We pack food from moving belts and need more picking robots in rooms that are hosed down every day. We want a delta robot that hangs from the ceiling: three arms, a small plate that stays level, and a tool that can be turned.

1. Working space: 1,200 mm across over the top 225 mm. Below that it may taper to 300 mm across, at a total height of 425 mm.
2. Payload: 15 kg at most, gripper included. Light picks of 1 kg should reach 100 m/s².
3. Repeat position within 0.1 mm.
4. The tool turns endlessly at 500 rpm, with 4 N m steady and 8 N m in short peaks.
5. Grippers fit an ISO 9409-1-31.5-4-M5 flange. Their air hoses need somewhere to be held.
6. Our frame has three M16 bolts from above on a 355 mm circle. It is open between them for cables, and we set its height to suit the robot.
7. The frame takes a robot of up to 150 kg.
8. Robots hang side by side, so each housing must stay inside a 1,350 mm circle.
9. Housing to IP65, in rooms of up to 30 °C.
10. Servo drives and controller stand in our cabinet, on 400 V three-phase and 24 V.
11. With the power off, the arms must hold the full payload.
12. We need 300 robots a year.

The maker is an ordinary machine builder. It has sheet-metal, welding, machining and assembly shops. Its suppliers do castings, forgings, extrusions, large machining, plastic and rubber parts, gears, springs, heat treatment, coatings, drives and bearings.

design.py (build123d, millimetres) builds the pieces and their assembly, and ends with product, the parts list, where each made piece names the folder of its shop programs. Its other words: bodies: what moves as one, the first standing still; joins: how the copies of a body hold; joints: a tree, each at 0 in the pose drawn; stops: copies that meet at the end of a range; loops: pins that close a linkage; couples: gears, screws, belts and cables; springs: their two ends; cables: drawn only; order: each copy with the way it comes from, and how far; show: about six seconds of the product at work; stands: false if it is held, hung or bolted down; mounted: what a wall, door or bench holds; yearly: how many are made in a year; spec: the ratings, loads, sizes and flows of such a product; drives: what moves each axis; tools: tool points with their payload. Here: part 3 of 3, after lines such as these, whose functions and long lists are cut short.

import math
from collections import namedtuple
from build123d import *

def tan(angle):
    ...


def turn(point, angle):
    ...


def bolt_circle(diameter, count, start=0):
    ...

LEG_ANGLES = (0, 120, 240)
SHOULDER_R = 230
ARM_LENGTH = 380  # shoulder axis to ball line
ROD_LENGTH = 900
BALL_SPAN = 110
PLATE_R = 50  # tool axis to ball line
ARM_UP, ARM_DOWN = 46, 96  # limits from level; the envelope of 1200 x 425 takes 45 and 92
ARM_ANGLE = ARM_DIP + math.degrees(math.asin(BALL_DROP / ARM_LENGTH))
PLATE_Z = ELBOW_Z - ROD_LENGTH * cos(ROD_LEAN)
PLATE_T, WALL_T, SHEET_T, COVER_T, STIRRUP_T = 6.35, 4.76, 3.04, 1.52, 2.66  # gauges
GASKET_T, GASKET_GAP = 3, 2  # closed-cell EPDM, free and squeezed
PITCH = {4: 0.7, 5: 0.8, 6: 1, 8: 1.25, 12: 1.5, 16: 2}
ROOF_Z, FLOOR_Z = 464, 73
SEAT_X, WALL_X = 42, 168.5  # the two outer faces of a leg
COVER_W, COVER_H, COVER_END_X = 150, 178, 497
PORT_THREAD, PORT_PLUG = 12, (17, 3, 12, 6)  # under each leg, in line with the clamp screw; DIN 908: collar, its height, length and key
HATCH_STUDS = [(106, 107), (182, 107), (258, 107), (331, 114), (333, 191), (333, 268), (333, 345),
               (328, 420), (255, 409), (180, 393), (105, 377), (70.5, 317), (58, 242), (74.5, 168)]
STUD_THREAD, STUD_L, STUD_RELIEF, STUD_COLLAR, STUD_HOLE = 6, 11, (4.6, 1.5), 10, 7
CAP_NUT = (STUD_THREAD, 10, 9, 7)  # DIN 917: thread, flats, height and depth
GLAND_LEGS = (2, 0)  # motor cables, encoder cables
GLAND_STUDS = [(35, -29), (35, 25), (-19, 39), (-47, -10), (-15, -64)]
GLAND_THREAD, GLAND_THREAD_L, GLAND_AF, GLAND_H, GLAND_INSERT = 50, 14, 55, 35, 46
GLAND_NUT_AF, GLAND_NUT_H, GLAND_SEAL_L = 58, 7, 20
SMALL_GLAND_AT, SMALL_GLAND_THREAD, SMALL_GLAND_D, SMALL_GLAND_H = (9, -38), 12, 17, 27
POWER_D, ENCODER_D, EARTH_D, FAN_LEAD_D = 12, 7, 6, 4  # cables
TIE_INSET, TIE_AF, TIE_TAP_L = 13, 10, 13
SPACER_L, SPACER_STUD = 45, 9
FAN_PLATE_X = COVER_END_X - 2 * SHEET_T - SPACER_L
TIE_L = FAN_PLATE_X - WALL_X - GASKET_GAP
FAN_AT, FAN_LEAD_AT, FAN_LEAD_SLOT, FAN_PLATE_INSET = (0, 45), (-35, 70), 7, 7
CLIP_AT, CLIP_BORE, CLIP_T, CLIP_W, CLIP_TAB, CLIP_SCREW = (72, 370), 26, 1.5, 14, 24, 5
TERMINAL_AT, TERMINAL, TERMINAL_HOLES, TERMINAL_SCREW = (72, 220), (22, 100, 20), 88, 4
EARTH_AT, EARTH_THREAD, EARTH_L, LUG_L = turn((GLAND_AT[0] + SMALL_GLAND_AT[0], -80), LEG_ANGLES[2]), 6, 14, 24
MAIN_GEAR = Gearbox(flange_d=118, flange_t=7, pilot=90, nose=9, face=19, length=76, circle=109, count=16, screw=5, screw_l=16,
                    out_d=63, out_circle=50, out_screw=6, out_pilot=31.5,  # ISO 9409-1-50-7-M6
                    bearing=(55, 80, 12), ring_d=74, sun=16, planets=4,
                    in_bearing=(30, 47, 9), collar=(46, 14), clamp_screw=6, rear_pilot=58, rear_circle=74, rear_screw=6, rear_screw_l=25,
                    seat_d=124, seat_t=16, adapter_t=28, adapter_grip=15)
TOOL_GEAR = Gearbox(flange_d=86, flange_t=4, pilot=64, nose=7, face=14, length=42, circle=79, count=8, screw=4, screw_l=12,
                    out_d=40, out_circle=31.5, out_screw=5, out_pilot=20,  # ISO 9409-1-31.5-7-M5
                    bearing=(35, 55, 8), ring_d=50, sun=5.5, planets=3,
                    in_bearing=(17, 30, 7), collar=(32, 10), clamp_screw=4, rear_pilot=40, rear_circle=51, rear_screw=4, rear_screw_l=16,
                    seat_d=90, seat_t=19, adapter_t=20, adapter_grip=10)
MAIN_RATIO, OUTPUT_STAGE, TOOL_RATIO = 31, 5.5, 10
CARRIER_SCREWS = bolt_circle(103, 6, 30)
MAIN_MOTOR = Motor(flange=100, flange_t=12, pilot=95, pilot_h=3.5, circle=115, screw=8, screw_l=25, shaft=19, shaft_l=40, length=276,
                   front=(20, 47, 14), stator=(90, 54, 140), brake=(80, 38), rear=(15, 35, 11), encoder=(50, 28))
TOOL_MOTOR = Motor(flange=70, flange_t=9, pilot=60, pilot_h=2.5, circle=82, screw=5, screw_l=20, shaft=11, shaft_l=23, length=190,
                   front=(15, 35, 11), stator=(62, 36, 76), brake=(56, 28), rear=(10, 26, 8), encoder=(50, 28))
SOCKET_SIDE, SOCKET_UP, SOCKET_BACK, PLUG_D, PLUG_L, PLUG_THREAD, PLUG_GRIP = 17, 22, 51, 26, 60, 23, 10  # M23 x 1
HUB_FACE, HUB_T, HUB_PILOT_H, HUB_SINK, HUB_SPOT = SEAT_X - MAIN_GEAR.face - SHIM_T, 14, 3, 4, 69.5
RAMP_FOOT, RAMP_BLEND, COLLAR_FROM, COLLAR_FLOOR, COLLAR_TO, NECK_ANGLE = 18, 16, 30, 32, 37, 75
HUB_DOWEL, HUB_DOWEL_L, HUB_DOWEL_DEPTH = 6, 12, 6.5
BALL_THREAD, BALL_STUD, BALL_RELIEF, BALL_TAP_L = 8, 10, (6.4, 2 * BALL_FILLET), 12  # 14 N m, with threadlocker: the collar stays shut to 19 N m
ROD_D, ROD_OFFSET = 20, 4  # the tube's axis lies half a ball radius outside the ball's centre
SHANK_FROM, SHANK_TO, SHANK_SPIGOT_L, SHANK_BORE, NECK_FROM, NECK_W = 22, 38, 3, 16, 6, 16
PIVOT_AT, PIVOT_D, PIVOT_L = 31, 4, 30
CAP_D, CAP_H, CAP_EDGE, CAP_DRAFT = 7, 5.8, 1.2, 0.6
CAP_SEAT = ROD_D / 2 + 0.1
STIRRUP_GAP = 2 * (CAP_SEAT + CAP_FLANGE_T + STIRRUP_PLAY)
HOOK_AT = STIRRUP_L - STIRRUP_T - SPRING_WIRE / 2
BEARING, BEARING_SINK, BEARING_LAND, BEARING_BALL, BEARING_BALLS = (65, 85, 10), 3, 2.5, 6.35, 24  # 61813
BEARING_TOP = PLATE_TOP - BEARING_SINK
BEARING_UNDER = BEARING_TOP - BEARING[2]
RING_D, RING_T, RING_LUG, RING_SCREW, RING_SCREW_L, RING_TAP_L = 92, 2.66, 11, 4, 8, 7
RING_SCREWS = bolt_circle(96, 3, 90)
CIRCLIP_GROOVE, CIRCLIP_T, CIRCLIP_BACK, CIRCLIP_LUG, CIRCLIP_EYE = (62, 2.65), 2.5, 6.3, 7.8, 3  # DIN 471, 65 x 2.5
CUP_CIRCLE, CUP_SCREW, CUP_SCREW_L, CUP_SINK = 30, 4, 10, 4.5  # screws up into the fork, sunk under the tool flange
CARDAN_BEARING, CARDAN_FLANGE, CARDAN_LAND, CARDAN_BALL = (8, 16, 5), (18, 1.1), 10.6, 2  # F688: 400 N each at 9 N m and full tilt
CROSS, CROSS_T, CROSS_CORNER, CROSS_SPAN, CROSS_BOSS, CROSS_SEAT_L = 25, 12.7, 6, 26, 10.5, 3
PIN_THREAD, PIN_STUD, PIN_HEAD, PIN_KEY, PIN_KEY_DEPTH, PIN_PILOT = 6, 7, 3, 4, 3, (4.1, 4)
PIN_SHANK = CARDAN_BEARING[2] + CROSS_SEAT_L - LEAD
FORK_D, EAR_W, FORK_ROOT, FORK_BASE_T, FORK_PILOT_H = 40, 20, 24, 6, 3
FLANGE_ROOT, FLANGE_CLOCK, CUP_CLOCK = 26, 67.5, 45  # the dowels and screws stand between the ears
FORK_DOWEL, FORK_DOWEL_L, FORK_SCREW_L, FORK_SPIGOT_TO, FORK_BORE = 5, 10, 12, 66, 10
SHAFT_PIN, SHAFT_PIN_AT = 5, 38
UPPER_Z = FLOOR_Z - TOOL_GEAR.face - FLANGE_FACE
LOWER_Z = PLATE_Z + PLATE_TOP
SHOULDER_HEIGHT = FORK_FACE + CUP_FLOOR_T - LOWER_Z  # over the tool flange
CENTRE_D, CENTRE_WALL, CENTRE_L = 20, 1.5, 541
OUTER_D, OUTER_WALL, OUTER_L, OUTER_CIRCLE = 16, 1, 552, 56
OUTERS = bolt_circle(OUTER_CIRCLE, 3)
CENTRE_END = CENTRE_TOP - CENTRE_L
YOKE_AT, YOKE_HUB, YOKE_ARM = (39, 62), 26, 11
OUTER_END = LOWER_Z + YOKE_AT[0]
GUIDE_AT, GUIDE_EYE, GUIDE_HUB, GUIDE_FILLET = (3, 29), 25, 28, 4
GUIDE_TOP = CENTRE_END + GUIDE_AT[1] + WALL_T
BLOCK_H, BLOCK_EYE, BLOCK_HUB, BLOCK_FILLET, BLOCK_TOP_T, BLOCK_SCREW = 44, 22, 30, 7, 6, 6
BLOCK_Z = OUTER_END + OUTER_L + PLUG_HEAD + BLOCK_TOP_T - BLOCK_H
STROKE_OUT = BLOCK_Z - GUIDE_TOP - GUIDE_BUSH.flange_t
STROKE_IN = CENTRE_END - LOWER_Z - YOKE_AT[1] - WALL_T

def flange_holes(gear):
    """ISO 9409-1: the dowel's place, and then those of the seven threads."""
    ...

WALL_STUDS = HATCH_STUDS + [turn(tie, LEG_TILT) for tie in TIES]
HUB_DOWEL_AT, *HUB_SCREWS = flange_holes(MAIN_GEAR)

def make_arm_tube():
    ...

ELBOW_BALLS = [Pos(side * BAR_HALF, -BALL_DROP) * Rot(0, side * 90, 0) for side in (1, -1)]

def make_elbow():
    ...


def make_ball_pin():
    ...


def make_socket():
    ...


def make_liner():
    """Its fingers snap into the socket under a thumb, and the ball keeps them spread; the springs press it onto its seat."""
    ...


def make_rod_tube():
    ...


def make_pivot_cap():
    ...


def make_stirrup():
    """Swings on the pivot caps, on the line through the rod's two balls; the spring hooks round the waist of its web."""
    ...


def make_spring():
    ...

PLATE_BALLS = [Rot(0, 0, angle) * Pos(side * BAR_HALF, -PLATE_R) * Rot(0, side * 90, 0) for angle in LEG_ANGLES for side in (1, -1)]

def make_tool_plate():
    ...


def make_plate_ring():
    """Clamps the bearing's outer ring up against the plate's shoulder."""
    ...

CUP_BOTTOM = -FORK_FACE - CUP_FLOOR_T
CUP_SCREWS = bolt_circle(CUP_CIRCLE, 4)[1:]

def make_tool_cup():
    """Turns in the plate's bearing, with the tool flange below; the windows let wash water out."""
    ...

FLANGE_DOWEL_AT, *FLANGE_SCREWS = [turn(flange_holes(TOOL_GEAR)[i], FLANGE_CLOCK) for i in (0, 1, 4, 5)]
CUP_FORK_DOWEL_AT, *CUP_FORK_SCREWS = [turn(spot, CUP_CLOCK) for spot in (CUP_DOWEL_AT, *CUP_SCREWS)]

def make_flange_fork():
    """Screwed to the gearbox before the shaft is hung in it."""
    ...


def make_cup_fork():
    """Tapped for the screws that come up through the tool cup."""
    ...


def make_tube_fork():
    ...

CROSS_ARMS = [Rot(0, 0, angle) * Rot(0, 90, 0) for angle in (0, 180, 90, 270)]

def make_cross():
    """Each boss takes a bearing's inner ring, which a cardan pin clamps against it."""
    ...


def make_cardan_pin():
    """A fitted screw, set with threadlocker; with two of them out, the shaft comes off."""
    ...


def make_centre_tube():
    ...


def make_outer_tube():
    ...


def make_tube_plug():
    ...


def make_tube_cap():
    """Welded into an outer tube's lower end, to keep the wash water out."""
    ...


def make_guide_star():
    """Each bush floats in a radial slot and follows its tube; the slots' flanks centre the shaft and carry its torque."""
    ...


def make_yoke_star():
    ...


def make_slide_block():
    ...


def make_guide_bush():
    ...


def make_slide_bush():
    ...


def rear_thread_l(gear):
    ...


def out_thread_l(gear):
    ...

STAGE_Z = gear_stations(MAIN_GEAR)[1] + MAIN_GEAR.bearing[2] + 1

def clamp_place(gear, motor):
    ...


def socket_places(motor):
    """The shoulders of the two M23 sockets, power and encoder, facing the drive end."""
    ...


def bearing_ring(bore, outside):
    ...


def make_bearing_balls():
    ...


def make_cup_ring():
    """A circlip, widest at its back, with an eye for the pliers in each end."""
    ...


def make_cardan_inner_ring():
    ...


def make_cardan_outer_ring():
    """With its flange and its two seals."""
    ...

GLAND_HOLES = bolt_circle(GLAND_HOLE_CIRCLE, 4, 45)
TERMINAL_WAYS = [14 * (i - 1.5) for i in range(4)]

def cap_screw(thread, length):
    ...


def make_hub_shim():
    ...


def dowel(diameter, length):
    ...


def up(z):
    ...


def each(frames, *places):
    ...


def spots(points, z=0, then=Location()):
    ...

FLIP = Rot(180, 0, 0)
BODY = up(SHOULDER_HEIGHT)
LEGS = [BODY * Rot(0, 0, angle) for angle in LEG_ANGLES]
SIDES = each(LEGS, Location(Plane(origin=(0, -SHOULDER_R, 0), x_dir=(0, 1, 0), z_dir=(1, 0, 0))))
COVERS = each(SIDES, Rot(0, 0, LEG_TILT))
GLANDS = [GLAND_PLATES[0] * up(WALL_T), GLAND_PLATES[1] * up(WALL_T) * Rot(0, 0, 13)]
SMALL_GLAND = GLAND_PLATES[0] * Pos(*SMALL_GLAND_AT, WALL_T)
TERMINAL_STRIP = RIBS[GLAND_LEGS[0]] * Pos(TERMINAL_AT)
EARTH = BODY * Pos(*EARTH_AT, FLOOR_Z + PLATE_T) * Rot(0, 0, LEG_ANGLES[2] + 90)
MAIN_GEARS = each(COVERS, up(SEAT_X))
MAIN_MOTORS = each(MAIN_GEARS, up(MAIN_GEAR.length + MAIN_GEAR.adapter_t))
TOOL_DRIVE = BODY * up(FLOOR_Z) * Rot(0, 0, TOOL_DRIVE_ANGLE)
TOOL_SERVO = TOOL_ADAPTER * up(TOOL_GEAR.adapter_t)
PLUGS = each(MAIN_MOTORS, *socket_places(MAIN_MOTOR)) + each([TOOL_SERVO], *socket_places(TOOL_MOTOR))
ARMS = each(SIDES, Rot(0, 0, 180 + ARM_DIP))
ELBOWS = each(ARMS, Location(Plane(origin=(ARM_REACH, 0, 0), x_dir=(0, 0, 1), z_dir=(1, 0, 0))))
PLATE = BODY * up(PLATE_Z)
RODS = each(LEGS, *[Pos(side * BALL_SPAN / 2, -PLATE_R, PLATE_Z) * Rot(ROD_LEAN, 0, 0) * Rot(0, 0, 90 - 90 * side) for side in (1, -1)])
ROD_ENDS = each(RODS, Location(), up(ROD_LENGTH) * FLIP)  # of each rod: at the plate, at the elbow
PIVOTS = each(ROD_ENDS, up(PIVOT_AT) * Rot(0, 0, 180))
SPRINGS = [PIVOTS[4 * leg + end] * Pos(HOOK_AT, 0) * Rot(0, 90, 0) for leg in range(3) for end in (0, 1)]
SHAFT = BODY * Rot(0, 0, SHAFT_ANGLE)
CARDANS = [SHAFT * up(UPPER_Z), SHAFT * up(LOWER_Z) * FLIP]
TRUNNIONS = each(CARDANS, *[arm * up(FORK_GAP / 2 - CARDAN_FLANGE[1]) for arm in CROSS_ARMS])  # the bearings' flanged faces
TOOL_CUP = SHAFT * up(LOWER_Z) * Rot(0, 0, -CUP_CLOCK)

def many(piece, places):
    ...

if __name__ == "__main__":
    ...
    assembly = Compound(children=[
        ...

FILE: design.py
        *many(dowel(HUB_DOWEL, HUB_DOWEL_L), each(ARMS, Pos(*HUB_DOWEL_AT, HUB_FACE - HUB_DOWEL_L / 2))),  # Hub dowel
        *many(make_hub_shim(), each(ARMS, up(HUB_FACE))),  # Hub shim
        *many(cap_screw(MAIN_GEAR.out_screw, 20), each(ARMS, *spots(HUB_SCREWS, HUB_FACE - HUB_T + HUB_SINK, FLIP))),  # Hub screw
        *many(make_arm_tube(), each(ARMS, Pos(COLLAR_TO, 0) * Rot(0, 90, 0))),  # Arm tube
        *many(make_elbow(), ELBOWS),  # Elbow
        *many(make_ball_pin(), each(ELBOWS, *ELBOW_BALLS) + each([PLATE], *PLATE_BALLS)),  # Ball pin

        *many(make_rod_tube(), each(RODS, Pos(ROD_OFFSET, 0, SHANK_TO))),  # Rod tube
        *many(make_socket(), ROD_ENDS),  # Socket
        *many(make_liner(), each(ROD_ENDS, Rot(0, 90, 0))),  # Liner
        *many(dowel(PIVOT_D, PIVOT_L), each(PIVOTS, Rot(90, 0, 0) * up(-PIVOT_L / 2))),  # Pivot pin
        *many(make_pivot_cap(), each(PIVOTS, Rot(-90, 0, 0) * up(CAP_SEAT), Rot(90, 0, 0) * up(CAP_SEAT))),  # Pivot cap
        *many(make_stirrup(), PIVOTS),  # Stirrup
        *many(make_spring(), SPRINGS),  # Spring

        PLATE * make_tool_plate(),  # Tool plate-1
        PLATE * up(BEARING_UNDER) * bearing_ring(BEARING[1] - 2 * BEARING_LAND, BEARING[1]),  # Bearing outer ring-1
        PLATE * up(BEARING_UNDER) * make_bearing_balls(),  # Bearing balls-1
        PLATE * up(BEARING_UNDER) * bearing_ring(BEARING[0], BEARING[0] + 2 * BEARING_LAND),  # Bearing inner ring-1
        PLATE * up(BEARING_UNDER - RING_T) * make_plate_ring(),  # Plate ring-1
        *many(cap_screw(RING_SCREW, RING_SCREW_L), each([PLATE], *spots(RING_SCREWS, BEARING_UNDER - RING_T, FLIP))),  # Ring screw
        TOOL_CUP * make_tool_cup(),  # Tool cup-1
        PLATE * up(BEARING_UNDER - CIRCLIP_T) * make_cup_ring(),  # Cup ring-1
        *many(cap_screw(CUP_SCREW, CUP_SCREW_L), each([TOOL_CUP], *spots(CUP_SCREWS, CUP_BOTTOM + CUP_SINK, FLIP))),  # Cup screw

        CARDANS[0] * make_flange_fork(),  # Flange fork-1
        CARDANS[1] * make_cup_fork(),  # Cup fork-1
        *many(dowel(FORK_DOWEL, FORK_DOWEL_L), [CARDANS[0] * Pos(*FLANGE_DOWEL_AT, FLANGE_ROOT), CARDANS[1] * Pos(*CUP_FORK_DOWEL_AT, FORK_ROOT)]),  # Fork dowel
        *many(cap_screw(TOOL_GEAR.out_screw, FORK_SCREW_L), each(CARDANS[:1], *spots(FLANGE_SCREWS, FLANGE_ROOT, FLIP))),  # Fork screw
        *many(make_cross(), CARDANS),  # Cross
        *many(make_cardan_outer_ring(), TRUNNIONS),  # Cardan outer ring
        *many(make_cardan_inner_ring(), TRUNNIONS),  # Cardan inner ring
        *many(make_cardan_pin(), each(TRUNNIONS, up(CARDAN_BEARING[2]))),  # Cardan pin
        *many(make_tube_fork(), each(CARDANS, Rot(0, 0, 90) * FLIP)),  # Tube fork
        SHAFT * up(CENTRE_END) * make_centre_tube(),  # Centre tube-1
        SHAFT * up(UPPER_Z - SHAFT_PIN_AT) * Rot(90, 0, 0) * up(-CENTRE_D / 2) * dowel(SHAFT_PIN, CENTRE_D),  # Shaft pin-1
        *many(make_guide_star(), [SHAFT * up(CENTRE_END + z) for z in GUIDE_AT]),  # Guide star
        *many(make_guide_bush(), [SHAFT * Rot(0, 0, angle) * Pos(*OUTERS[0], GUIDE_TOP) * FLIP for angle in LEG_ANGLES]),  # Guide bush
        *many(make_outer_tube(), each([SHAFT], *spots(OUTERS, OUTER_END))),  # Outer tube
        *many(make_tube_cap(), each([SHAFT], *spots(OUTERS, OUTER_END))),  # Tube cap
        *many(make_yoke_star(), [SHAFT * up(LOWER_Z + z) for z in YOKE_AT]),  # Yoke star
        *many(make_tube_plug(), each([SHAFT], *spots(OUTERS, OUTER_END + OUTER_L))),  # Tube plug
        SHAFT * up(BLOCK_Z) * make_slide_block(),  # Slide block-1
        SHAFT * up(BLOCK_Z) * make_slide_bush(),  # Slide bush-1
        *many(cap_screw(BLOCK_SCREW, 16), each([SHAFT], *spots(OUTERS, BLOCK_Z + BLOCK_H))),  # Block screw
    ])


# ================================================================== the product
def at(frame, x=0, y=0, z=0):
    return [round(v, 4) for v in (frame * Pos(x, y, z)).position]


def way(frame, x=0, y=0, z=0):
    return [round(v, 6) for v in (frame * Pos(x, y, z)).position - frame.position]


def named(piece, count=1, index=0):
    """The copies of a piece in the index-th set of count."""
    return [f"{piece}-{index * count + i + 1}" for i in range(count)]


def one(piece, index=0):
    return named(piece, 1, index)[0]

def made(folder, material="stainless steel 304", finish="stainless steel"):
    return {"folder": folder, "material": material, "finish": finish}


def thread(male, d, start, end, pitch=None):
    return {"male": male, "d": d, "pitch": pitch or PITCH[d], "from": start, "to": end}


def bought(name, grams, finish="stainless steel", material="stainless steel 304", **more):
    return {"bought": name, "grams": grams, "finish": finish, "material": material, **more}


def standard(name):
    return {"bought": name, "finish": "stainless steel", "material": "stainless steel 304"}


def gearbox_pieces(prefix, name, gear, motor, grams):
    clamp = clamp_place(gear, motor)
    threads = {
        "gear housing": [thread(False, gear.rear_screw, [*spot, gear.length], [*spot, gear.length - rear_thread_l(gear)]) for spot in bolt_circle(gear.rear_circle, 4)],
        "gear output": [thread(False, gear.out_screw, [*spot, -gear.face], [*spot, out_thread_l(gear) - gear.face]) for spot in flange_holes(gear)[1:]],
        "gear input": [thread(False, gear.clamp_screw, at(clamp, z=-gear.clamp_screw), at(clamp, z=-gear.collar[0] / 2))]}
    looks = {"gear housing": ("nickel", "alloy steel 42CrMo4"), "gear output": ("stainless steel", "stainless steel 420"), "gear seal": ("#23243f plastic", "stainless steel 304")}
    return {f"{prefix} {part}": bought(name, weight, *looks.get(part, ("steel", "alloy steel 42CrMo4")), **({"threads": threads[part]} if part in threads else {}))
            for part, weight in grams.items()}


def motor_pieces(prefix, name, motor, grams):
    sockets = [thread(True, PLUG_THREAD, at(place, z=PLUG_GRIP), at(place), 1) for place in socket_places(motor)]
    looks = {"motor case": ("black paint", "aluminium 6061-T6"), "stator": ("copper", "copper"), "encoder": ("black plastic", "PBT-GF30")}
    return {f"{prefix} {part}": bought(name, weight, *looks.get(part, ("steel", "steel C45")), **({"threads": sockets} if part == "motor case" else {}))
            for part, weight in grams.items()}


# grams of the parts of each bought unit
MAIN_GEAR_PARTS = {"gear housing": 1600, "gear seal": 130, "output bearing": 230, "input bearing": 50, "gear output": 1200, "gear stage": 320, "gear input": 220}
TOOL_GEAR_PARTS = {"gear housing": 580, "gear seal": 60, "output bearing": 80, "input bearing": 20, "gear output": 360, "gear input": 80}
MAIN_MOTOR_PARTS = {"motor case": 1650, "stator": 3400, "rotor": 1850, "motor front bearing": 105, "motor rear bearing": 45, "brake": 750, "encoder": 200}
TOOL_MOTOR_PARTS = {"motor case": 700, "stator": 950, "rotor": 520, "motor front bearing": 45, "motor rear bearing": 20, "brake": 330, "encoder": 200}
WASHDOWN = "washdown version with stainless output, nickel-plated housing and food-grade oil"
MAIN_GEAR_NAME = f"planetary gearbox size 090, flange output, two stages 31:1, 130 N m rated, 230 N m peak, {WASHDOWN}"
TOOL_GEAR_NAME = f"planetary gearbox size 064, flange output, 10:1, 18 N m rated, {WASHDOWN}"
MAIN_MOTOR_NAME = "servo motor 100 flange, 400 V 2.3 kW, 8 N m at 6.6 A, 20 A peak, 6000 rpm at most, with 24 V holding brake and multiturn encoder"
TOOL_MOTOR_NAME = "servo motor 70 flange, 400 V 0.7 kW, 1.4 N m at 1.8 A, 8000 rpm at most, with 24 V holding brake and multiturn encoder"
BEARING_NAME = "hybrid thin-section ball bearing 61813, 65 x 85 x 10, with stainless rings, ceramic balls and a PEEK cage: open, runs without grease"
CARDAN_BEARING_NAME = "stainless flanged ball bearing F688-2RS C3, 8 x 16 x 5, sealed, with food-grade grease"
SMALL_GLAND_NAME = "cable gland M12 x 1.5 with sealing ring"
GLAND_NAME = "cable gland M50 x 1.5 with sealing ring and four-hole seal"
BLASTED, POLISHED, CREAM = "#a4a5a7 stainless steel", "polished stainless steel", "#d9d5c3 plastic"

PIECES = {
    **{name: made(name.lower().replace(" ", "_"), finish=BLASTED) for name in (
        "Floor", "Roof", "Wall", "Leg plate", "Leg strip", "Main seat", "Gauge boss", "Peg", "Cover shell", "Cover rim", "Cover end")},
    **{name: made(name.lower().replace(" ", "_")) for name in (
        "Ceiling boss", "Stud", "Hatch", "Power gland plate", "Encoder gland plate", "Tie rod", "Fan plate", "Air duct", "Tool seat", "Stirrup", "Plate ring",
        "Tool cup", "Flange fork", "Cup fork", "Tube fork", "Cross", "Cardan pin", "Guide star", "Yoke star", "Tube plug", "Tube cap")},
    **{name: made(name.lower().replace(" ", "_"), finish=POLISHED) for name in (
        "Arm hub", "Arm tube", "Elbow", "Rod tube", "Socket", "Centre tube", "Outer tube")},
    **{name: made(name.lower().replace(" ", "_"), "foam", "black rubber") for name in ("Hatch gasket", "Gland gasket", "Cover gasket")},  # closed-cell EPDM
    "Rating plate": made("rating_plate", "PET", "white plastic"),
    "Main adapter": made("main_adapter", "aluminium 6061-T6", "aluminium"),
    "Tool adapter": made("tool_adapter", "aluminium 6061-T6", "aluminium"),
    "Ball pin": made("ball_pin", "stainless steel 420", POLISHED),
    "Liner": made("liner", "acetal (POM)", "#3a6ea5 plastic"),
    "Pivot cap": made("pivot_cap", "acetal (POM)", "#26385c plastic"),
    "Spring": made("spring", "stainless spring steel 301"),
    "Tool plate": made("tool_plate", "titanium grade 2", "#d5d0c8 titanium"),
    "Slide block": made("slide_block", "aluminium 6061-T6", "aluminium"),
    "Guide bush": made("guide_bush", "acetal (POM)", "light grey plastic"),
    "Slide bush": made("slide_bush", "acetal (POM)", "light grey plastic"),

    **gearbox_pieces("Main", MAIN_GEAR_NAME, MAIN_GEAR, MAIN_MOTOR, MAIN_GEAR_PARTS),
    **gearbox_pieces("Tool", TOOL_GEAR_NAME, TOOL_GEAR, TOOL_MOTOR, TOOL_GEAR_PARTS),
    **motor_pieces("Main", MAIN_MOTOR_NAME, MAIN_MOTOR, MAIN_MOTOR_PARTS),
    **motor_pieces("Tool", TOOL_MOTOR_NAME, TOOL_MOTOR, TOOL_MOTOR_PARTS),
    "Bearing outer ring": bought(BEARING_NAME, 50),
    "Bearing balls": bought(BEARING_NAME, 14, "black plastic", "ceramic"),
    "Bearing inner ring": bought(BEARING_NAME, 42),
    "Cardan outer ring": bought(CARDAN_BEARING_NAME, 2.8),
    "Cardan inner ring": bought(CARDAN_BEARING_NAME, 1.7),
    "Cup ring": bought("stainless circlip DIN 471, 65 x 2.5", 18, flexible=True),
    "Main O-ring": {"bought": "ORING 90x2", "material": "rubber NBR"},
    "Tool O-ring": {"bought": "ORING 64x2", "material": "rubber NBR"},
    "Seat O-ring": {"bought": "ORING 114x3", "material": "rubber NBR"},
    "Main access screw": bought("screw plug DIN 908 M12 x 1.5 with a captive sealing ring", 13, threads=[thread(True, PORT_THREAD, [0, 0, -PORT_PLUG[2]], [0, 0, 0])]),
    "Gland": bought(GLAND_NAME, 55, CREAM, "PA6", threads=[thread(True, GLAND_THREAD, [0, 0, -GLAND_THREAD_L], [0, 0, 0], 1.5)]),
    "Power gland seal": bought(GLAND_NAME, 28, "#a39a78 rubber", "TPE"),
    "Encoder gland seal": bought(GLAND_NAME, 35, "#a39a78 rubber", "TPE"),
    "Gland nut": bought("lock nut M50 x 1.5", 8, CREAM, "PA6", threads=[thread(False, GLAND_THREAD, [0, 0, 0], [0, 0, GLAND_NUT_H], 1.5)]),
    "Small gland": bought(SMALL_GLAND_NAME, 6, CREAM, "PA6", threads=[thread(True, SMALL_GLAND_THREAD, [0, 0, -8], [0, 0, 0])]),
    "Small gland seal": bought(SMALL_GLAND_NAME, 1, "#a39a78 rubber", "TPE"),
    "Motor plug": bought("keyed M23 plug, 630 V 30 A", 110, "nickel", "zinc", threads=[thread(False, PLUG_THREAD, [0, 0, 0], [0, 0, PLUG_GRIP + 1], 1)]),
    "Fan": bought("fan 80 x 80 x 25, 24 V 2 W", 85, "black plastic", "PBT-GF30"),
    "Cable clip": bought("lined P-clip 26", 18),
    "Terminal strip": bought("terminal strip, four ways of two poles (24 V, 0 V), 10 A", 60, "grey plastic", "PA6 V0"),
    "Earth stud": bought("earthing weld stud M6 x 14 with a flange of 12", 5, threads=[thread(True, EARTH_THREAD, [0, 0, EARTH_L + 2], [0, 0, 2])]),
    "Earth washer": bought("toothed lock washer DIN 6798 A 6.4", 0.3),
    "Earth lug": bought("ring terminal M6 for 6 mm2", 3, "tin", "copper"),
    "Cover spacer": bought("hexagon spacer M6 x 45, male and female", 30, threads=[
        thread(False, STUD_THREAD, [0, 0, 0], [0, 0, STUD_L]), thread(True, STUD_THREAD, [0, 0, SPACER_L + SPACER_STUD], [0, 0, SPACER_L])]),
    **{name: bought("cap nut M6, DIN 917 form, with a captive sealing ring in its face", 4, threads=[thread(False, STUD_THREAD, [0, 0, 0], [0, 0, CAP_NUT[3]])])
       for name in ("Hatch nut", "Gland plate nut", "Cover nut")},
    "Hub shim": bought("diamond-coated friction shim 0.1 for an ISO 9409-1-50 flange", 1.5, "nickel"),
    # Class A2-70; those of the drives, the fans, the arms, the plate and the shaft are set with food-grade threadlocker.
    **{name: standard(size) for name, size in {
        "Fan screw": "ISO4762 M4x30", "Seat screw": "ISO4017 M5x12", "Ring screw": "ISO4762 M4x8", "Cup screw": "ISO4762 M4x10",
        "Main clamp screw": "ISO4762 M6x16", "Main gear screw": "ISO4017 M5x16", "Main adapter screw": "ISO4762 M6x25", "Main motor screw": "ISO4762 M8x25",
        "Tool clamp screw": "ISO4762 M4x12", "Tool gear screw": "ISO4762 M4x12", "Tool adapter screw": "ISO4762 M4x16", "Tool motor screw": "ISO4762 M5x20",
        "Clip screw": "ISO4762 M5x8", "Terminal screw": "ISO4762 M4x12", "Earth nut": "ISO4032 M6", "Hub dowel": "ISO2338 6x12", "Hub screw": "ISO4762 M6x20",
        "Pivot pin": "ISO2338 4x30", "Fork dowel": "ISO2338 5x10", "Fork screw": "ISO4762 M5x12", "Shaft pin": "ISO2338 5x20", "Block screw": "ISO4762 M6x16"}.items()},
}
# threads by which made pieces screw into each other
PIECES["Ball pin"]["threads"] = [thread(True, BALL_THREAD, [0, 0, -BALL_STUD], [0, 0, -BALL_RELIEF[1]])]
PIECES["Elbow"]["threads"] = [thread(False, BALL_THREAD, at(place), at(place, z=-BALL_TAP_L)) for place in ELBOW_BALLS]
PIECES["Tool plate"]["threads"] = [thread(False, BALL_THREAD, at(place), at(place, z=-BALL_TAP_L)) for place in PLATE_BALLS]
PIECES["Cardan pin"]["threads"] = [thread(True, PIN_THREAD, [0, 0, -PIN_SHANK - PIN_STUD], [0, 0, -PIN_SHANK - STUD_RELIEF[1]])]
PIECES["Cross"]["threads"] = [thread(False, PIN_THREAD, at(arm, z=CROSS_SPAN / 2 - CROSS_SEAT_L), at(arm)) for arm in CROSS_ARMS]
PIECES["Tie rod"]["threads"] = [thread(False, STUD_THREAD, [0, 0, 0], [0, 0, TIE_TAP_L]),
                                thread(True, STUD_THREAD, [0, 0, TIE_L + STUD_L], [0, 0, TIE_L + STUD_RELIEF[1]])]
PIECES["Stud"]["threads"] = [thread(True, STUD_THREAD, [0, 0, GASKET_GAP + STUD_L], [0, 0, GASKET_GAP + STUD_RELIEF[1]])]


def unit(prefix, parts, index=0):
    return [copy for part in parts for copy in named(f"{prefix} {part}", 2 if part == "output bearing" else 1, index)]


# ------------------------------------------------------------------ bodies, joints and joins
# The controller keeps the three shoulders together inside the envelope, short of the telescope's stops.
# Each arm is mastered on a pin in its gauge boss, and axis 4 on the tool flange's dowel hole.
# The robot works behind a fence with guard switches, and has no guards of its own.
SHOULDER_RANGE = [round(-ARM_UP - ARM_ANGLE, 1), round(ARM_DOWN - ARM_ANGLE, 1)]
SIDEWAYS, CARDAN_TILT, SPRING_TWIST = 45, 47, 5
ROOF_STUDS = named("Stud", 3 * len(WALL_STUDS) + 2 * len(GLAND_STUDS))[3 * len(WALL_STUDS):]
bodies, joints, loops, couples, joins, springs, drives = {"frame": ["Floor-1"]}, [], [], [], [], [], []


def joint(name, kind, on, moves, frame, axis, **more):
    joints.append({"name": name, "type": kind, "on": on, "moves": moves, "at": at(frame), "axis": way(frame, *axis), **more})


def join(kind, first, others):
    joins.extend([first, other, kind] for other in others)


X, Y, Z = (1, 0, 0), (0, 1, 0), (0, 0, 1)
for leg in range(3):
    n, before = leg + 1, (leg - 1) % 3
    arm, shoulder = f"arm {n}", f"shoulder {n}"
    held = {f"shoulder {other}": 0 for other in (1, 2, 3) if other != n}  # by their own drives
    bodies[arm] = [*(one(piece, leg) for piece in ("Arm hub", "Arm tube", "Elbow", "Hub dowel", "Hub shim", "Main gear output")), *named("Hub screw", 7, leg), *named("Ball pin", 2, leg)]
    bodies[f"gear stage {n}"] = [one("Main gear stage", leg)]
    bodies[f"rotor {n}"] = [one(piece, leg) for piece in ("Main rotor", "Main gear input", "Main clamp screw")]
    joint(shoulder, "hinge", "frame", arm, SIDES[leg] * up(HUB_FACE), Z, range=SHOULDER_RANGE, after=held)
    joint(f"gear stage {n}", "hinge", "frame", f"gear stage {n}", MAIN_GEARS[leg] * up(STAGE_Z), Z)
    joint(f"motor {n}", "hinge", "frame", f"rotor {n}", MAIN_MOTORS[leg], Z)
    couples += [{"follows": f"gear stage {n}", "drive": shoulder, "ratio": OUTPUT_STAGE, "between": [one("Main gear stage", leg), one("Main gear output", leg)], "unit": True},
                {"follows": f"motor {n}", "drive": f"gear stage {n}", "ratio": MAIN_RATIO / OUTPUT_STAGE, "between": [one("Main gear input", leg), one("Main gear stage", leg)], "unit": True}]
    drives.append({"joint": shoulder, "by": [one("Main stator", leg), one("Main rotor", leg)], "rated": 130, "peak": 230, "speed": 1100, "brake": True})

    # TIG welds; those on the outside are ground flush.
    join("weld", one("Leg plate", leg), ["Floor-1", "Roof-1", one("Main seat", leg), one("Gauge boss", leg), one("Leg strip", leg), one("Wall", before)])
    join("weld", one("Wall", leg), ["Floor-1", "Roof-1", one("Leg strip", leg), *named("Stud", len(WALL_STUDS), leg)])
    join("weld", one("Leg strip", leg), ["Floor-1", "Roof-1"])
    join("weld", one("Ceiling boss", leg), ["Roof-1", one("Leg plate", leg)])
    join("weld", one("Cover shell", 2 * leg), [one("Cover shell", 2 * leg + 1)])
    for half in named("Cover shell", 2, leg):
        join("weld", half, [one("Cover rim", leg), one("Cover end", leg)])
    join("weld", one("Fan plate", leg), [one("Air duct", leg)])
    # The arm's root is a laser-MIG hybrid weld, which needs no bevel: a square butt, fused through the wall into the hub's spigot.
    join("weld", one("Arm tube", leg), [one("Arm hub", leg), one("Elbow", leg)])  # flange face and ball threads are cut afterwards, in one fixture
    join("press", one("Hub dowel", leg), [one("Arm hub", leg)])
    join("clamp", one("Main gear input", leg), [one("Main rotor", leg)])

    for rod in (2 * leg, 2 * leg + 1):
        name = f"rod {n}{'ab'[rod % 2]}"
        bodies[name] = [one("Rod tube", rod), *named("Socket", 2, rod), *named("Liner", 2, rod), *named("Pivot pin", 2, rod), *named("Pivot cap", 4, rod)]
        joint(f"elbow {name[-2:]}", "ball", arm, name, ROD_ENDS[2 * rod + 1], (1 - 2 * (rod % 2), 0, 0), range={"tilt": [-SIDEWAYS, SIDEWAYS], "lean": [-SIDEWAYS, SIDEWAYS], "turn": [-100, 35]})
        if rod:
            loops.append({"between": [name, "plate"], "type": "ball", "at": at(ROD_ENDS[2 * rod]), "axis": way(ROD_ENDS[2 * rod], *X)})
        join("weld", one("Rod tube", rod), named("Socket", 2, rod))  # the seats are cut afterwards, a rod's length apart and clocked to each other
        for end in (2 * rod, 2 * rod + 1):
            join("snap", one("Liner", end), [one("Socket", end)])
            join("press", one("Pivot pin", end), [one("Socket", end), *named("Pivot cap", 2, end)])
    for end, where in enumerate(("lower", "upper")):
        first, second, spring = f"{where} stirrup {n}a", f"{where} stirrup {n}b", one("Spring", 2 * leg + end)
        a, b = 4 * leg + end, 4 * leg + 2 + end
        bodies[first], bodies[second] = [one("Stirrup", a), spring], [one("Stirrup", b)]
        joint(first, "hinge", f"rod {n}a", first, PIVOTS[a], Y, range=[-SIDEWAYS, SIDEWAYS])
        joint(f"{where} spring twist {n}", "hinge", first, second, PIVOTS[a] * Pos(BALL_SPAN / 2, 0), X, range=[-SPRING_TWIST, SPRING_TWIST], flexes=spring)
        loops += [{"between": [second, f"rod {n}b"], "at": at(PIVOTS[b], y=side * (STIRRUP_GAP + STIRRUP_T) / 2), "axis": way(PIVOTS[b], *Y)} for side in (1, -1)]
        springs.append({"copy": spring, "from": [first, at(PIVOTS[a], HOOK_AT)], "to": [second, at(PIVOTS[b], HOOK_AT)]})

FORKS = ("Flange fork-1", "Tube fork-1", "Cup fork-1", "Tube fork-2")  # in the order of their bearings
bodies.update({
    "plate": ["Tool plate-1", "Bearing outer ring-1", "Bearing balls-1", "Plate ring-1", *named("Ring screw", 3), *named("Ball pin", 6, 1)],
    "rotor 4": ["Tool rotor-1", "Tool gear input-1", "Tool clamp screw-1"],
    "drive fork": ["Tool gear output-1", "Flange fork-1", "Fork dowel-1", *named("Fork screw", 3), *named("Cardan outer ring", 2)],
    "upper cross": ["Cross-1", *named("Cardan pin", 4), *named("Cardan inner ring", 4)],
    "centre shaft": ["Tube fork-1", "Centre tube-1", "Shaft pin-1", *named("Cardan outer ring", 2, 1), *named("Guide star", 2), *named("Guide bush", 3)],
    "outer shaft": ["Tube fork-2", "Slide block-1", "Slide bush-1", *named("Cardan outer ring", 2, 3), *named("Yoke star", 2), *named("Outer tube", 3), *named("Tube plug", 3),
                    *named("Tube cap", 3), *named("Block screw", 3)],
    "lower cross": ["Cross-2", *named("Cardan pin", 4, 1), *named("Cardan inner ring", 4, 1)],
    "tool": ["Tool cup-1", "Bearing inner ring-1", "Cup ring-1", "Cup fork-1", "Fork dowel-2", *named("Cup screw", 3), *named("Cardan outer ring", 2, 2)],
})
TILT_RANGE = [-CARDAN_TILT, CARDAN_TILT]
joint("wrist", "ball", "rod 1a", "plate", ROD_ENDS[0], X, range={"tilt": [-SIDEWAYS, SIDEWAYS], "lean": [-SIDEWAYS, SIDEWAYS], "turn": [-52, 42]})
joint("axis 4", "hinge", "frame", "drive fork", SHAFT * up(FLOOR_Z), Z)
joint("motor 4", "hinge", "frame", "rotor 4", TOOL_SERVO, Z)
joint("upper cardan x", "hinge", "drive fork", "upper cross", CARDANS[0], X, range=TILT_RANGE)
joint("upper cardan y", "hinge", "upper cross", "centre shaft", CARDANS[0], Y, range=TILT_RANGE)
joint("telescope", "slide", "centre shaft", "outer shaft", SHAFT * up(GUIDE_TOP), (0, 0, -1), range=[-STROKE_IN, STROKE_OUT])
joint("tool bearing", "hinge", "plate", "tool", PLATE * up(BEARING_TOP - BEARING[2] / 2), Z)
joint("lower cardan x", "hinge", "tool", "lower cross", CARDANS[1], X, range=TILT_RANGE)
loops += [{"between": ["outer shaft", "lower cross"], "at": at(CARDANS[1], y=side * (CROSS_SPAN + CARDAN_BEARING[2]) / 2), "axis": way(CARDANS[1], *Y)} for side in (1, -1)]
couples.append({"follows": "motor 4", "drive": "axis 4", "ratio": TOOL_RATIO, "between": ["Tool gear input-1", "Tool gear output-1"], "unit": True})
drives.append({"joint": "axis 4", "by": ["Tool stator-1", "Tool rotor-1"], "rated": 4.5, "peak": 9, "speed": 3600, "brake": True})

join("weld", "Floor-1", ["Peg-1", "Earth stud-1"])
join("weld", "Roof-1", ROOF_STUDS)
join("glue", "Rating plate-1", ["Wall-3"])
join("clamp", "Tool gear input-1", ["Tool rotor-1"])
join("press", "Bearing inner ring-1", ["Tool cup-1"])
for i, name in enumerate(FORKS):
    join("press", name, named("Cardan outer ring", 2, i))
for i, name in enumerate(FORKS[::2]):
    join("press", one("Fork dowel", i), [name])
join("press", "Shaft pin-1", ["Centre tube-1", "Tube fork-1"])
join("weld", "Centre tube-1", named("Guide star", 2))
for i in range(3):
    join("snap", one("Guide bush", i), ["Guide star-2"])
    join("weld", one("Outer tube", i), [one("Tube plug", i), one("Tube cap", i)])
for star in named("Yoke star", 2):  # in a jig that has the guide's three bores
    join("weld", star, ["Tube fork-2", *named("Outer tube", 3)])
join("snap", "Slide bush-1", ["Slide block-1"])


# ------------------------------------------------------------------ order of assembly
def put(copies, frame=None, direction=Z, travel=30):
    step = {"put": [copies] if isinstance(copies, str) else copies}
    return {**step, "from": way(frame, *direction), "travel": travel} if frame else step


def lead(copies, frame, *moves):
    return {"put": copies, "path": [way(frame, *move) for move in moves]}


def group(name, *steps):
    return {"group": name, "steps": list(steps)}


MINUS_X, MINUS_Y, MINUS_Z = (-1, 0, 0), (0, -1, 0), (0, 0, -1)
order = [put("Floor-1"), put("Peg-1", BODY, MINUS_Z), put("Earth stud-1", BODY)]
for leg in range(3):
    order += [group(f"leg {leg + 1}", put(one("Leg plate", leg)), put(one("Main seat", leg), SIDES[leg]), put(one("Gauge boss", leg), SIDES[leg])),
              put(f"@leg {leg + 1}", LEGS[leg], MINUS_Y, 150), put(one("Leg strip", leg), SIDES[leg], Z, 130)]
for leg in range(3):
    order += [group(f"wall {leg + 1}", put(one("Wall", leg)), put(named("Stud", len(WALL_STUDS), leg), SIDES[leg])), put(f"@wall {leg + 1}", SIDES[leg])]
order += [group("roof", put("Roof-1"), put(ROOF_STUDS, BODY)), put("@roof", BODY), put(named("Ceiling boss", 3), BODY, Z, 60), put("Rating plate-1", SIDES[2])]

for leg in range(3):
    side = SIDES[leg]
    order += [put(one("Main O-ring", leg), side, MINUS_Z), put(unit("Main", MAIN_GEAR_PARTS, leg), side, MINUS_Z, 110),
              put(named("Main gear screw", MAIN_GEAR.count, leg), side, MINUS_Z), put(one("Main adapter", leg), side, Z, 70), put(named("Main adapter screw", 4, leg), side),
              put(unit("Main", MAIN_MOTOR_PARTS, leg), side, Z, 80), put(named("Main motor screw", 4, leg), side),
              put(one("Main clamp screw", leg), COVERS[leg], MINUS_Y, 90), put(one("Main access screw", leg), COVERS[leg], MINUS_Y, 15),
              put(named("Motor plug", 2, leg), side, MINUS_Z, 15)]
THROUGH_HATCH = (260, 0, 0)
order += [group("tool drive", put("Tool seat-1"), put("Tool O-ring-1", BODY, MINUS_Z), put(unit("Tool", TOOL_GEAR_PARTS), BODY, MINUS_Z, 80),
                put(named("Tool gear screw", TOOL_GEAR.count), BODY, MINUS_Z), put("Tool adapter-1", BODY), put(named("Tool adapter screw", 4), BODY),
                put(unit("Tool", TOOL_MOTOR_PARTS), BODY), put(named("Tool motor screw", 4), BODY, Z, TOOL_MOTOR.length + 15),
                put("Tool clamp screw-1", TOOL_DRIVE, Y, 50), put("Seat O-ring-1", BODY, MINUS_Z)),
          lead(["@tool drive"], LEGS[1], (0, 0, 62), (0, 25, 0), THROUGH_HATCH), put(named("Seat screw", len(CARRIER_SCREWS)), BODY, MINUS_Z),
          put(named("Motor plug", 2, 3), BODY, MINUS_Z, 15),
          put("Terminal strip-1", SIDES[2]), put(named("Terminal screw", 2), SIDES[2]),
          *[lead([copy], LEGS[2], (0, 0, 60), THROUGH_HATCH) for copy in ("Earth lug-1", "Earth washer-1", "Earth nut-1")]]
for leg in range(3):
    order += [lead([one(piece, leg)], SIDES[leg], (0, 0, 70), (70, -60, 0), (0, 0, 100)) for piece in ("Cable clip", "Clip screw")]
for i, kind in enumerate(("Power", "Encoder")):
    steps = [put(f"{kind} gland plate-1"), put([one("Gland", i), f"{kind} gland seal-1"], BODY), put(one("Gland nut", i), BODY, MINUS_Z)]
    order += [group(f"{kind} entry", *steps, *[put(["Small gland-1", "Small gland seal-1"], BODY)][i:]), put(one("Gland gasket", i), BODY), put(f"@{kind} entry", BODY),
              put(named("Gland plate nut", len(GLAND_STUDS), i), BODY)]
for leg in range(3):
    side, n = SIDES[leg], leg + 1
    order += [put(named("Tie rod", 4, leg), side), put(one("Cover gasket", leg), side, Z, 300),
              group(f"fan {n}", put(one("Fan plate", leg)), put(one("Air duct", leg), side, MINUS_Z), put(one("Fan", leg), side), put(named("Fan screw", 4, leg), side, Z, 40)),
              put(f"@fan {n}", side, Z, 300), put(named("Cover spacer", 4, leg), side),
              group(f"cover {n}", put(one("Cover shell", 2 * leg)), put(one("Cover shell", 2 * leg + 1), COVERS[leg], Y, COVER_H),
                    put(one("Cover rim", leg), side, MINUS_Z), put(one("Cover end", leg), side)),
              put(f"@cover {n}", side, Z, 350), put(named("Cover nut", 4, leg), side),
              put(one("Hatch gasket", leg), side), put(one("Hatch", leg), side), put(named("Hatch nut", len(HATCH_STUDS), leg), side),
              group(f"arm {n}", put(one("Arm tube", leg)), put(one("Arm hub", leg), ARMS[leg], MINUS_X), put(one("Elbow", leg), ARMS[leg], X),
                    put(one("Hub dowel", leg), side), put(one("Hub shim", leg), side), put(one("Ball pin", 2 * leg), side), put(one("Ball pin", 2 * leg + 1), side, MINUS_Z)),
              put(f"@arm {n}", side, MINUS_Z), put(named("Hub screw", 7, leg), side, MINUS_Z, 60)]


def cardan_bearings(index):
    """Each goes in between the fork's ears, and is pressed outward until its flange bears."""
    return [lead([one("Cardan outer ring", i), one("Cardan inner ring", i)], TRUNNIONS[i], (0, 0, -CARDAN_BEARING[2] - 1), (-EAR_W if index % 2 else EAR_W, 0, 0))
            for i in (2 * index, 2 * index + 1)]


def cardan_pins(index):
    return [put(one("Cardan pin", i), TRUNNIONS[i], Z, PIN_SHANK + PIN_STUD + 2) for i in (2 * index, 2 * index + 1)]


def piloted(index, frame):
    return group(f"fork {index + 1}", put(FORKS[index]), put(one("Fork dowel", index // 2), frame), *cardan_bearings(index))


order += [
    piloted(0, CARDANS[0]), put("@fork 1", BODY, MINUS_Z), put(named("Fork screw", 3), BODY, MINUS_Z, 50),
    group("centre shaft", put("Centre tube-1"), put("Guide star-2", BODY, MINUS_Z, 50), put("Guide star-1", BODY, MINUS_Z), put(named("Guide bush", 3), BODY, Z, 40)),
    group("outer shaft", put("Tube fork-2"), put("Yoke star-1", BODY, Z, 40), put("Yoke star-2", BODY), put(named("Outer tube", 3), BODY, Z, 40),
          put(named("Tube cap", 3), BODY, MINUS_Z, 10), put(named("Tube plug", 3), BODY)),
    group("slide", put("Slide block-1"), put("Slide bush-1", BODY, MINUS_Z, 50)),
    group("telescope", put("@centre shaft"), put("@outer shaft", BODY, MINUS_Z, 420), put("@slide", BODY, Z, 200), put(named("Block screw", 3), BODY),
          put("Tube fork-1", BODY, Z, 50), put("Shaft pin-1", SHAFT, Y), *cardan_bearings(1), put("Cross-1", CARDANS[0]), *cardan_pins(1),
          *cardan_bearings(3), put("Cross-2", CARDANS[1]), *cardan_pins(3), piloted(2, CARDANS[1]), put("@fork 3", CARDANS[1]), *cardan_pins(2)),
    put("@telescope", BODY, MINUS_Z), *cardan_pins(0),
    group("plate", put("Tool plate-1"), put(["Bearing outer ring-1", "Bearing balls-1", "Bearing inner ring-1"], BODY, MINUS_Z), put("Plate ring-1", BODY, MINUS_Z),
          put(named("Ring screw", 3), BODY, MINUS_Z), put("Tool cup-1", BODY, Z, 50), put("Cup ring-1", BODY, MINUS_Z, 40),
          *[put(one("Ball pin", 6 + i), PLATE * place, Z, BALL_STUD + 1) for i, place in enumerate(PLATE_BALLS)]),
    put("@plate", BODY, MINUS_Z, 50), put(named("Cup screw", 3), BODY, MINUS_Z)]
for rod in range(6):
    ends = (2 * rod, 2 * rod + 1)
    steps = [put(one("Rod tube", rod))] + [put(one("Socket", end), ROD_ENDS[end], MINUS_Z) for end in ends]
    for end in ends:
        caps = [lead([cap], PIVOTS[end], (0, -side * (CAP_H + 1), 0), (0, 0, 20)) for cap, side in zip(named("Pivot cap", 2, end), (1, -1))]
        steps += [put(one("Liner", end), ROD_ENDS[end], MINUS_X), group(f"stirrup {end + 1}", put(one("Stirrup", end)), *caps),
                  put(f"@stirrup {end + 1}", PIVOTS[end], X), put(one("Pivot pin", end), PIVOTS[end], Y, PIVOT_L + 5)]
    order += [group(f"rod {rod + 1}", *steps), put(f"@rod {rod + 1}", RODS[rod], X, 10)]
order += [put(one("Spring", i), RODS[i // 2 * 2], MINUS_Y) for i in range(6)]


# ------------------------------------------------------------------ wiring
def cable(diameter, colour, corners):
    """A cable fixed in the body: straight between the corners, which are rounded at more than three diameters."""
    points, radius = [Vector(corner) for corner in corners], 3.1 * diameter
    runs = [(b - a).normalized() for a, b in zip(points, points[1:])]
    through = [(points[0], runs[0])]
    for corner, before, after in zip(points[1:], runs, runs[1:]):
        setback = radius * tan(before.get_angle(after) / 2)
        through += [(corner - before * setback, before), (corner + after * setback, after)]
    through.append((points[-1], runs[-1]))
    return {"d": diameter, "finish": colour, "through": [["frame", [round(v, 2) for v in point], [round(v, 4) for v in run]] for point, run in through]}


def level(point, z):
    return [point[0], point[1], SHOULDER_HEIGHT + z]


def down_the_leg(leg, across, height, spot):
    """Through the leg's clip, down its slope, and round into the motor cover at the given spot of the cover's section."""
    x, z = SEAT_X + PLATE_T + CLIP_T + CLIP_BORE / 2 + across, CLIP_AT[1] + height
    return [at(LEGS[leg], x, -95, z), at(LEGS[leg], x, spot[0] / 2 - 198, z), at(COVERS[leg], *spot, x)]


PLUG_UP = MAIN_MOTOR.flange / 2 + SOCKET_UP
# 400 V three-phase from the cabinet's four servo drives, behind its breaker: one power cable each (3 x 1.5 mm2, earth, the brake's
#   24 V 1 A pair and a second pair), through the large-hole gland to the motor's power socket.
# Each drive's current limit is set to what its gearing bears: 6.5 A peak and 3.7 A rms for a main motor (1.21 N m/A x 31 x 0.94 gives
#   230 and 130 N m), 1.2 A and 0.6 A for the tool motor (0.78 N m/A x 10 x 0.97 gives 9 and 4.5 N m). A lag error stops a blocked axis.
# The current that speeds up a main motor's own rotor never reaches the gearing. In fast cycles, with up to 1.5 kg, the drive feeds it
#   forward on top of the 6.5 A, to 12 A in all and within the same rms; heavier payloads keep 6.5 A in all, so that the rods stay seated.
# 10 V 0.1 A from each drive's feedback input: one encoder cable each, with the winding probe's pair, through the small-hole gland.
# 24 V 0.25 A from the cabinet's supply, behind a 1 A fuse: the second pair of the tool motor's cable, which leaves at its plug for the
#   terminal strip; from there a lead to each fan.
# Protective earth: a conductor of its own, 6 mm2, through the small gland straight to the stud. Hatches and covers are earthed through
#   their studs and nuts.
# The body is sealed. Each fan drives some 8 l/s through its duct into the leg and back along its motor, which warms it by 8 K;
#   1.9 m2 of steel give off the drives' 240 W at about 25 K over the room. The winding probes stop a motor that runs hot.
# The stop buttons and guard switches are wired in the cabinet: two channels take the drives' torque off and drop the brakes.
cables = []
# For each motor: its hole in the gland, the height at which its cable turns off, and its lane in the leg's clip.
POWER_WAYS = ((0, 367, -5), (1, 390, 5), (2, 367, 5), (3, 150, 0))
ENCODER_WAYS = ((2, 367, 6), (0, 367, -6), (1, 345, -6), (3, 150, 0))
for kind, (diameter, colour, ways) in enumerate(((POWER_D, "orange rubber", POWER_WAYS), (ENCODER_D, "green rubber", ENCODER_WAYS))):
    for motor, (hole, height, lane) in enumerate(ways):
        mouth, tail = at(GLANDS[kind], *GLAND_HOLES[hole], GLAND_H), at(PLUGS[2 * motor + kind], z=PLUG_L)
        middle = down_the_leg(motor, lane, -3, ((1 - 2 * kind) * SOCKET_SIDE, PLUG_UP)) if motor < 3 else [level(tail, height)]
        cables.append(cable(diameter, colour, [mouth, level(mouth, height), *middle, tail]))


def terminal(index, z=TERMINAL[2] - 8):
    return at(TERMINAL_STRIP, 0, TERMINAL_WAYS[index], z)


outlet = at(PLUGS[6], (POWER_D + FAN_LEAD_D) / 2, 0, PLUG_L)
cables.append(cable(FAN_LEAD_D, "grey rubber", [outlet, level(outlet, 195), terminal(0, 75), terminal(0)]))
for leg, index in enumerate((2, 3, 1)):
    if leg == GLAND_LEGS[0]:
        middle = [terminal(index, 45), *[at(COVERS[leg], FAN_LEAD_AT[0], y, SEAT_X + PLATE_T + 45) for y in (130, FAN_LEAD_AT[1])]]
    else:
        middle = [terminal(index, 55 - 15 * leg), at(LEGS[2], 90 - 15 * leg, -110, 330), *down_the_leg(leg, 0, 10, FAN_LEAD_AT)]
    cables.append(cable(FAN_LEAD_D, "black rubber", [terminal(index), *middle, at(COVERS[leg], *FAN_LEAD_AT, FAN_PLATE_X + SHEET_T)]))
mouth, lug = at(SMALL_GLAND, z=SMALL_GLAND_H), at(EARTH, LUG_L, 0, 2 + EARTH_D / 2)
cables.append(cable(EARTH_D, "#9acd32 rubber", [mouth, [*mouth[:2], lug[2]], lug]))


# ------------------------------------------------------------------ show
def move(x, y, z, tool_turn, seconds):
    """The shoulder angles that bring the tool flange to x, y, z."""
    angles, depth = {"axis 4": tool_turn}, -PLATE_Z - z
    for leg, angle in enumerate(LEG_ANGLES):
        across, along = turn((x, y), -angle)
        out = PLATE_R - along - SHOULDER_R
        span = math.hypot(out, depth)
        corner = math.acos((ARM_LENGTH**2 + span**2 - ROD_LENGTH**2 + across**2) / (2 * ARM_LENGTH * span))
        angles[f"shoulder {leg + 1}"] = round(math.degrees(math.atan2(depth, out) - corner) - ARM_ANGLE, 2)
    return {"move": angles, "seconds": seconds}


product = {
    "name": "Washdown delta picker, 1200 mm envelope, with rotary axis",
    "yearly": 300,
    "pieces": PIECES,
    "bodies": bodies,
    "joins": joins,
    "joints": joints,
    "stops": [{"joint": "telescope", "at": STROKE_OUT, "between": ["Slide block-1", "Guide bush-1"]},
              {"joint": "telescope", "at": -STROKE_IN, "between": ["Yoke star-2", "Centre tube-1"]}],
    "loops": loops,
    "couples": couples,
    "springs": springs,
    "drives": drives,
    "tools": [{"on": "Tool cup-1", "at": at(BODY, z=LOWER_Z + CUP_BOTTOM), "payload_kg": 15}],
    "cables": cables,
    "order": order,
    "show": [move(-380, -100, 70, 0, 0.6), move(-380, -100, 5, 0, 0.3), move(-380, -100, 70, 0, 0.3), move(0, 0, 100, 90, 0.45), move(380, 100, 70, 180, 0.45),
             move(380, 100, 5, 180, 0.3), move(380, 100, 70, 180, 0.3), move(0, -400, 50, 90, 0.6), move(0, -400, 5, 90, 0.3), move(0, -400, 50, 90, 0.3),
             move(0, 0, 100, 225, 0.45), move(0, 560, 70, 360, 0.6), move(0, 560, 5, 360, 0.3), move(0, 560, 70, 360, 0.3), move(0, 0, 0, 0, 0.7)],
    "stands": False,
    "mounted": named("Ceiling boss", 3),
    "spec": {"grams": 120000, "volts": 400, "ip": 65,
             "mates": [["Ceiling boss-1", "M16"], ["Tool cup-1", "PCD 31.5"]]},
}
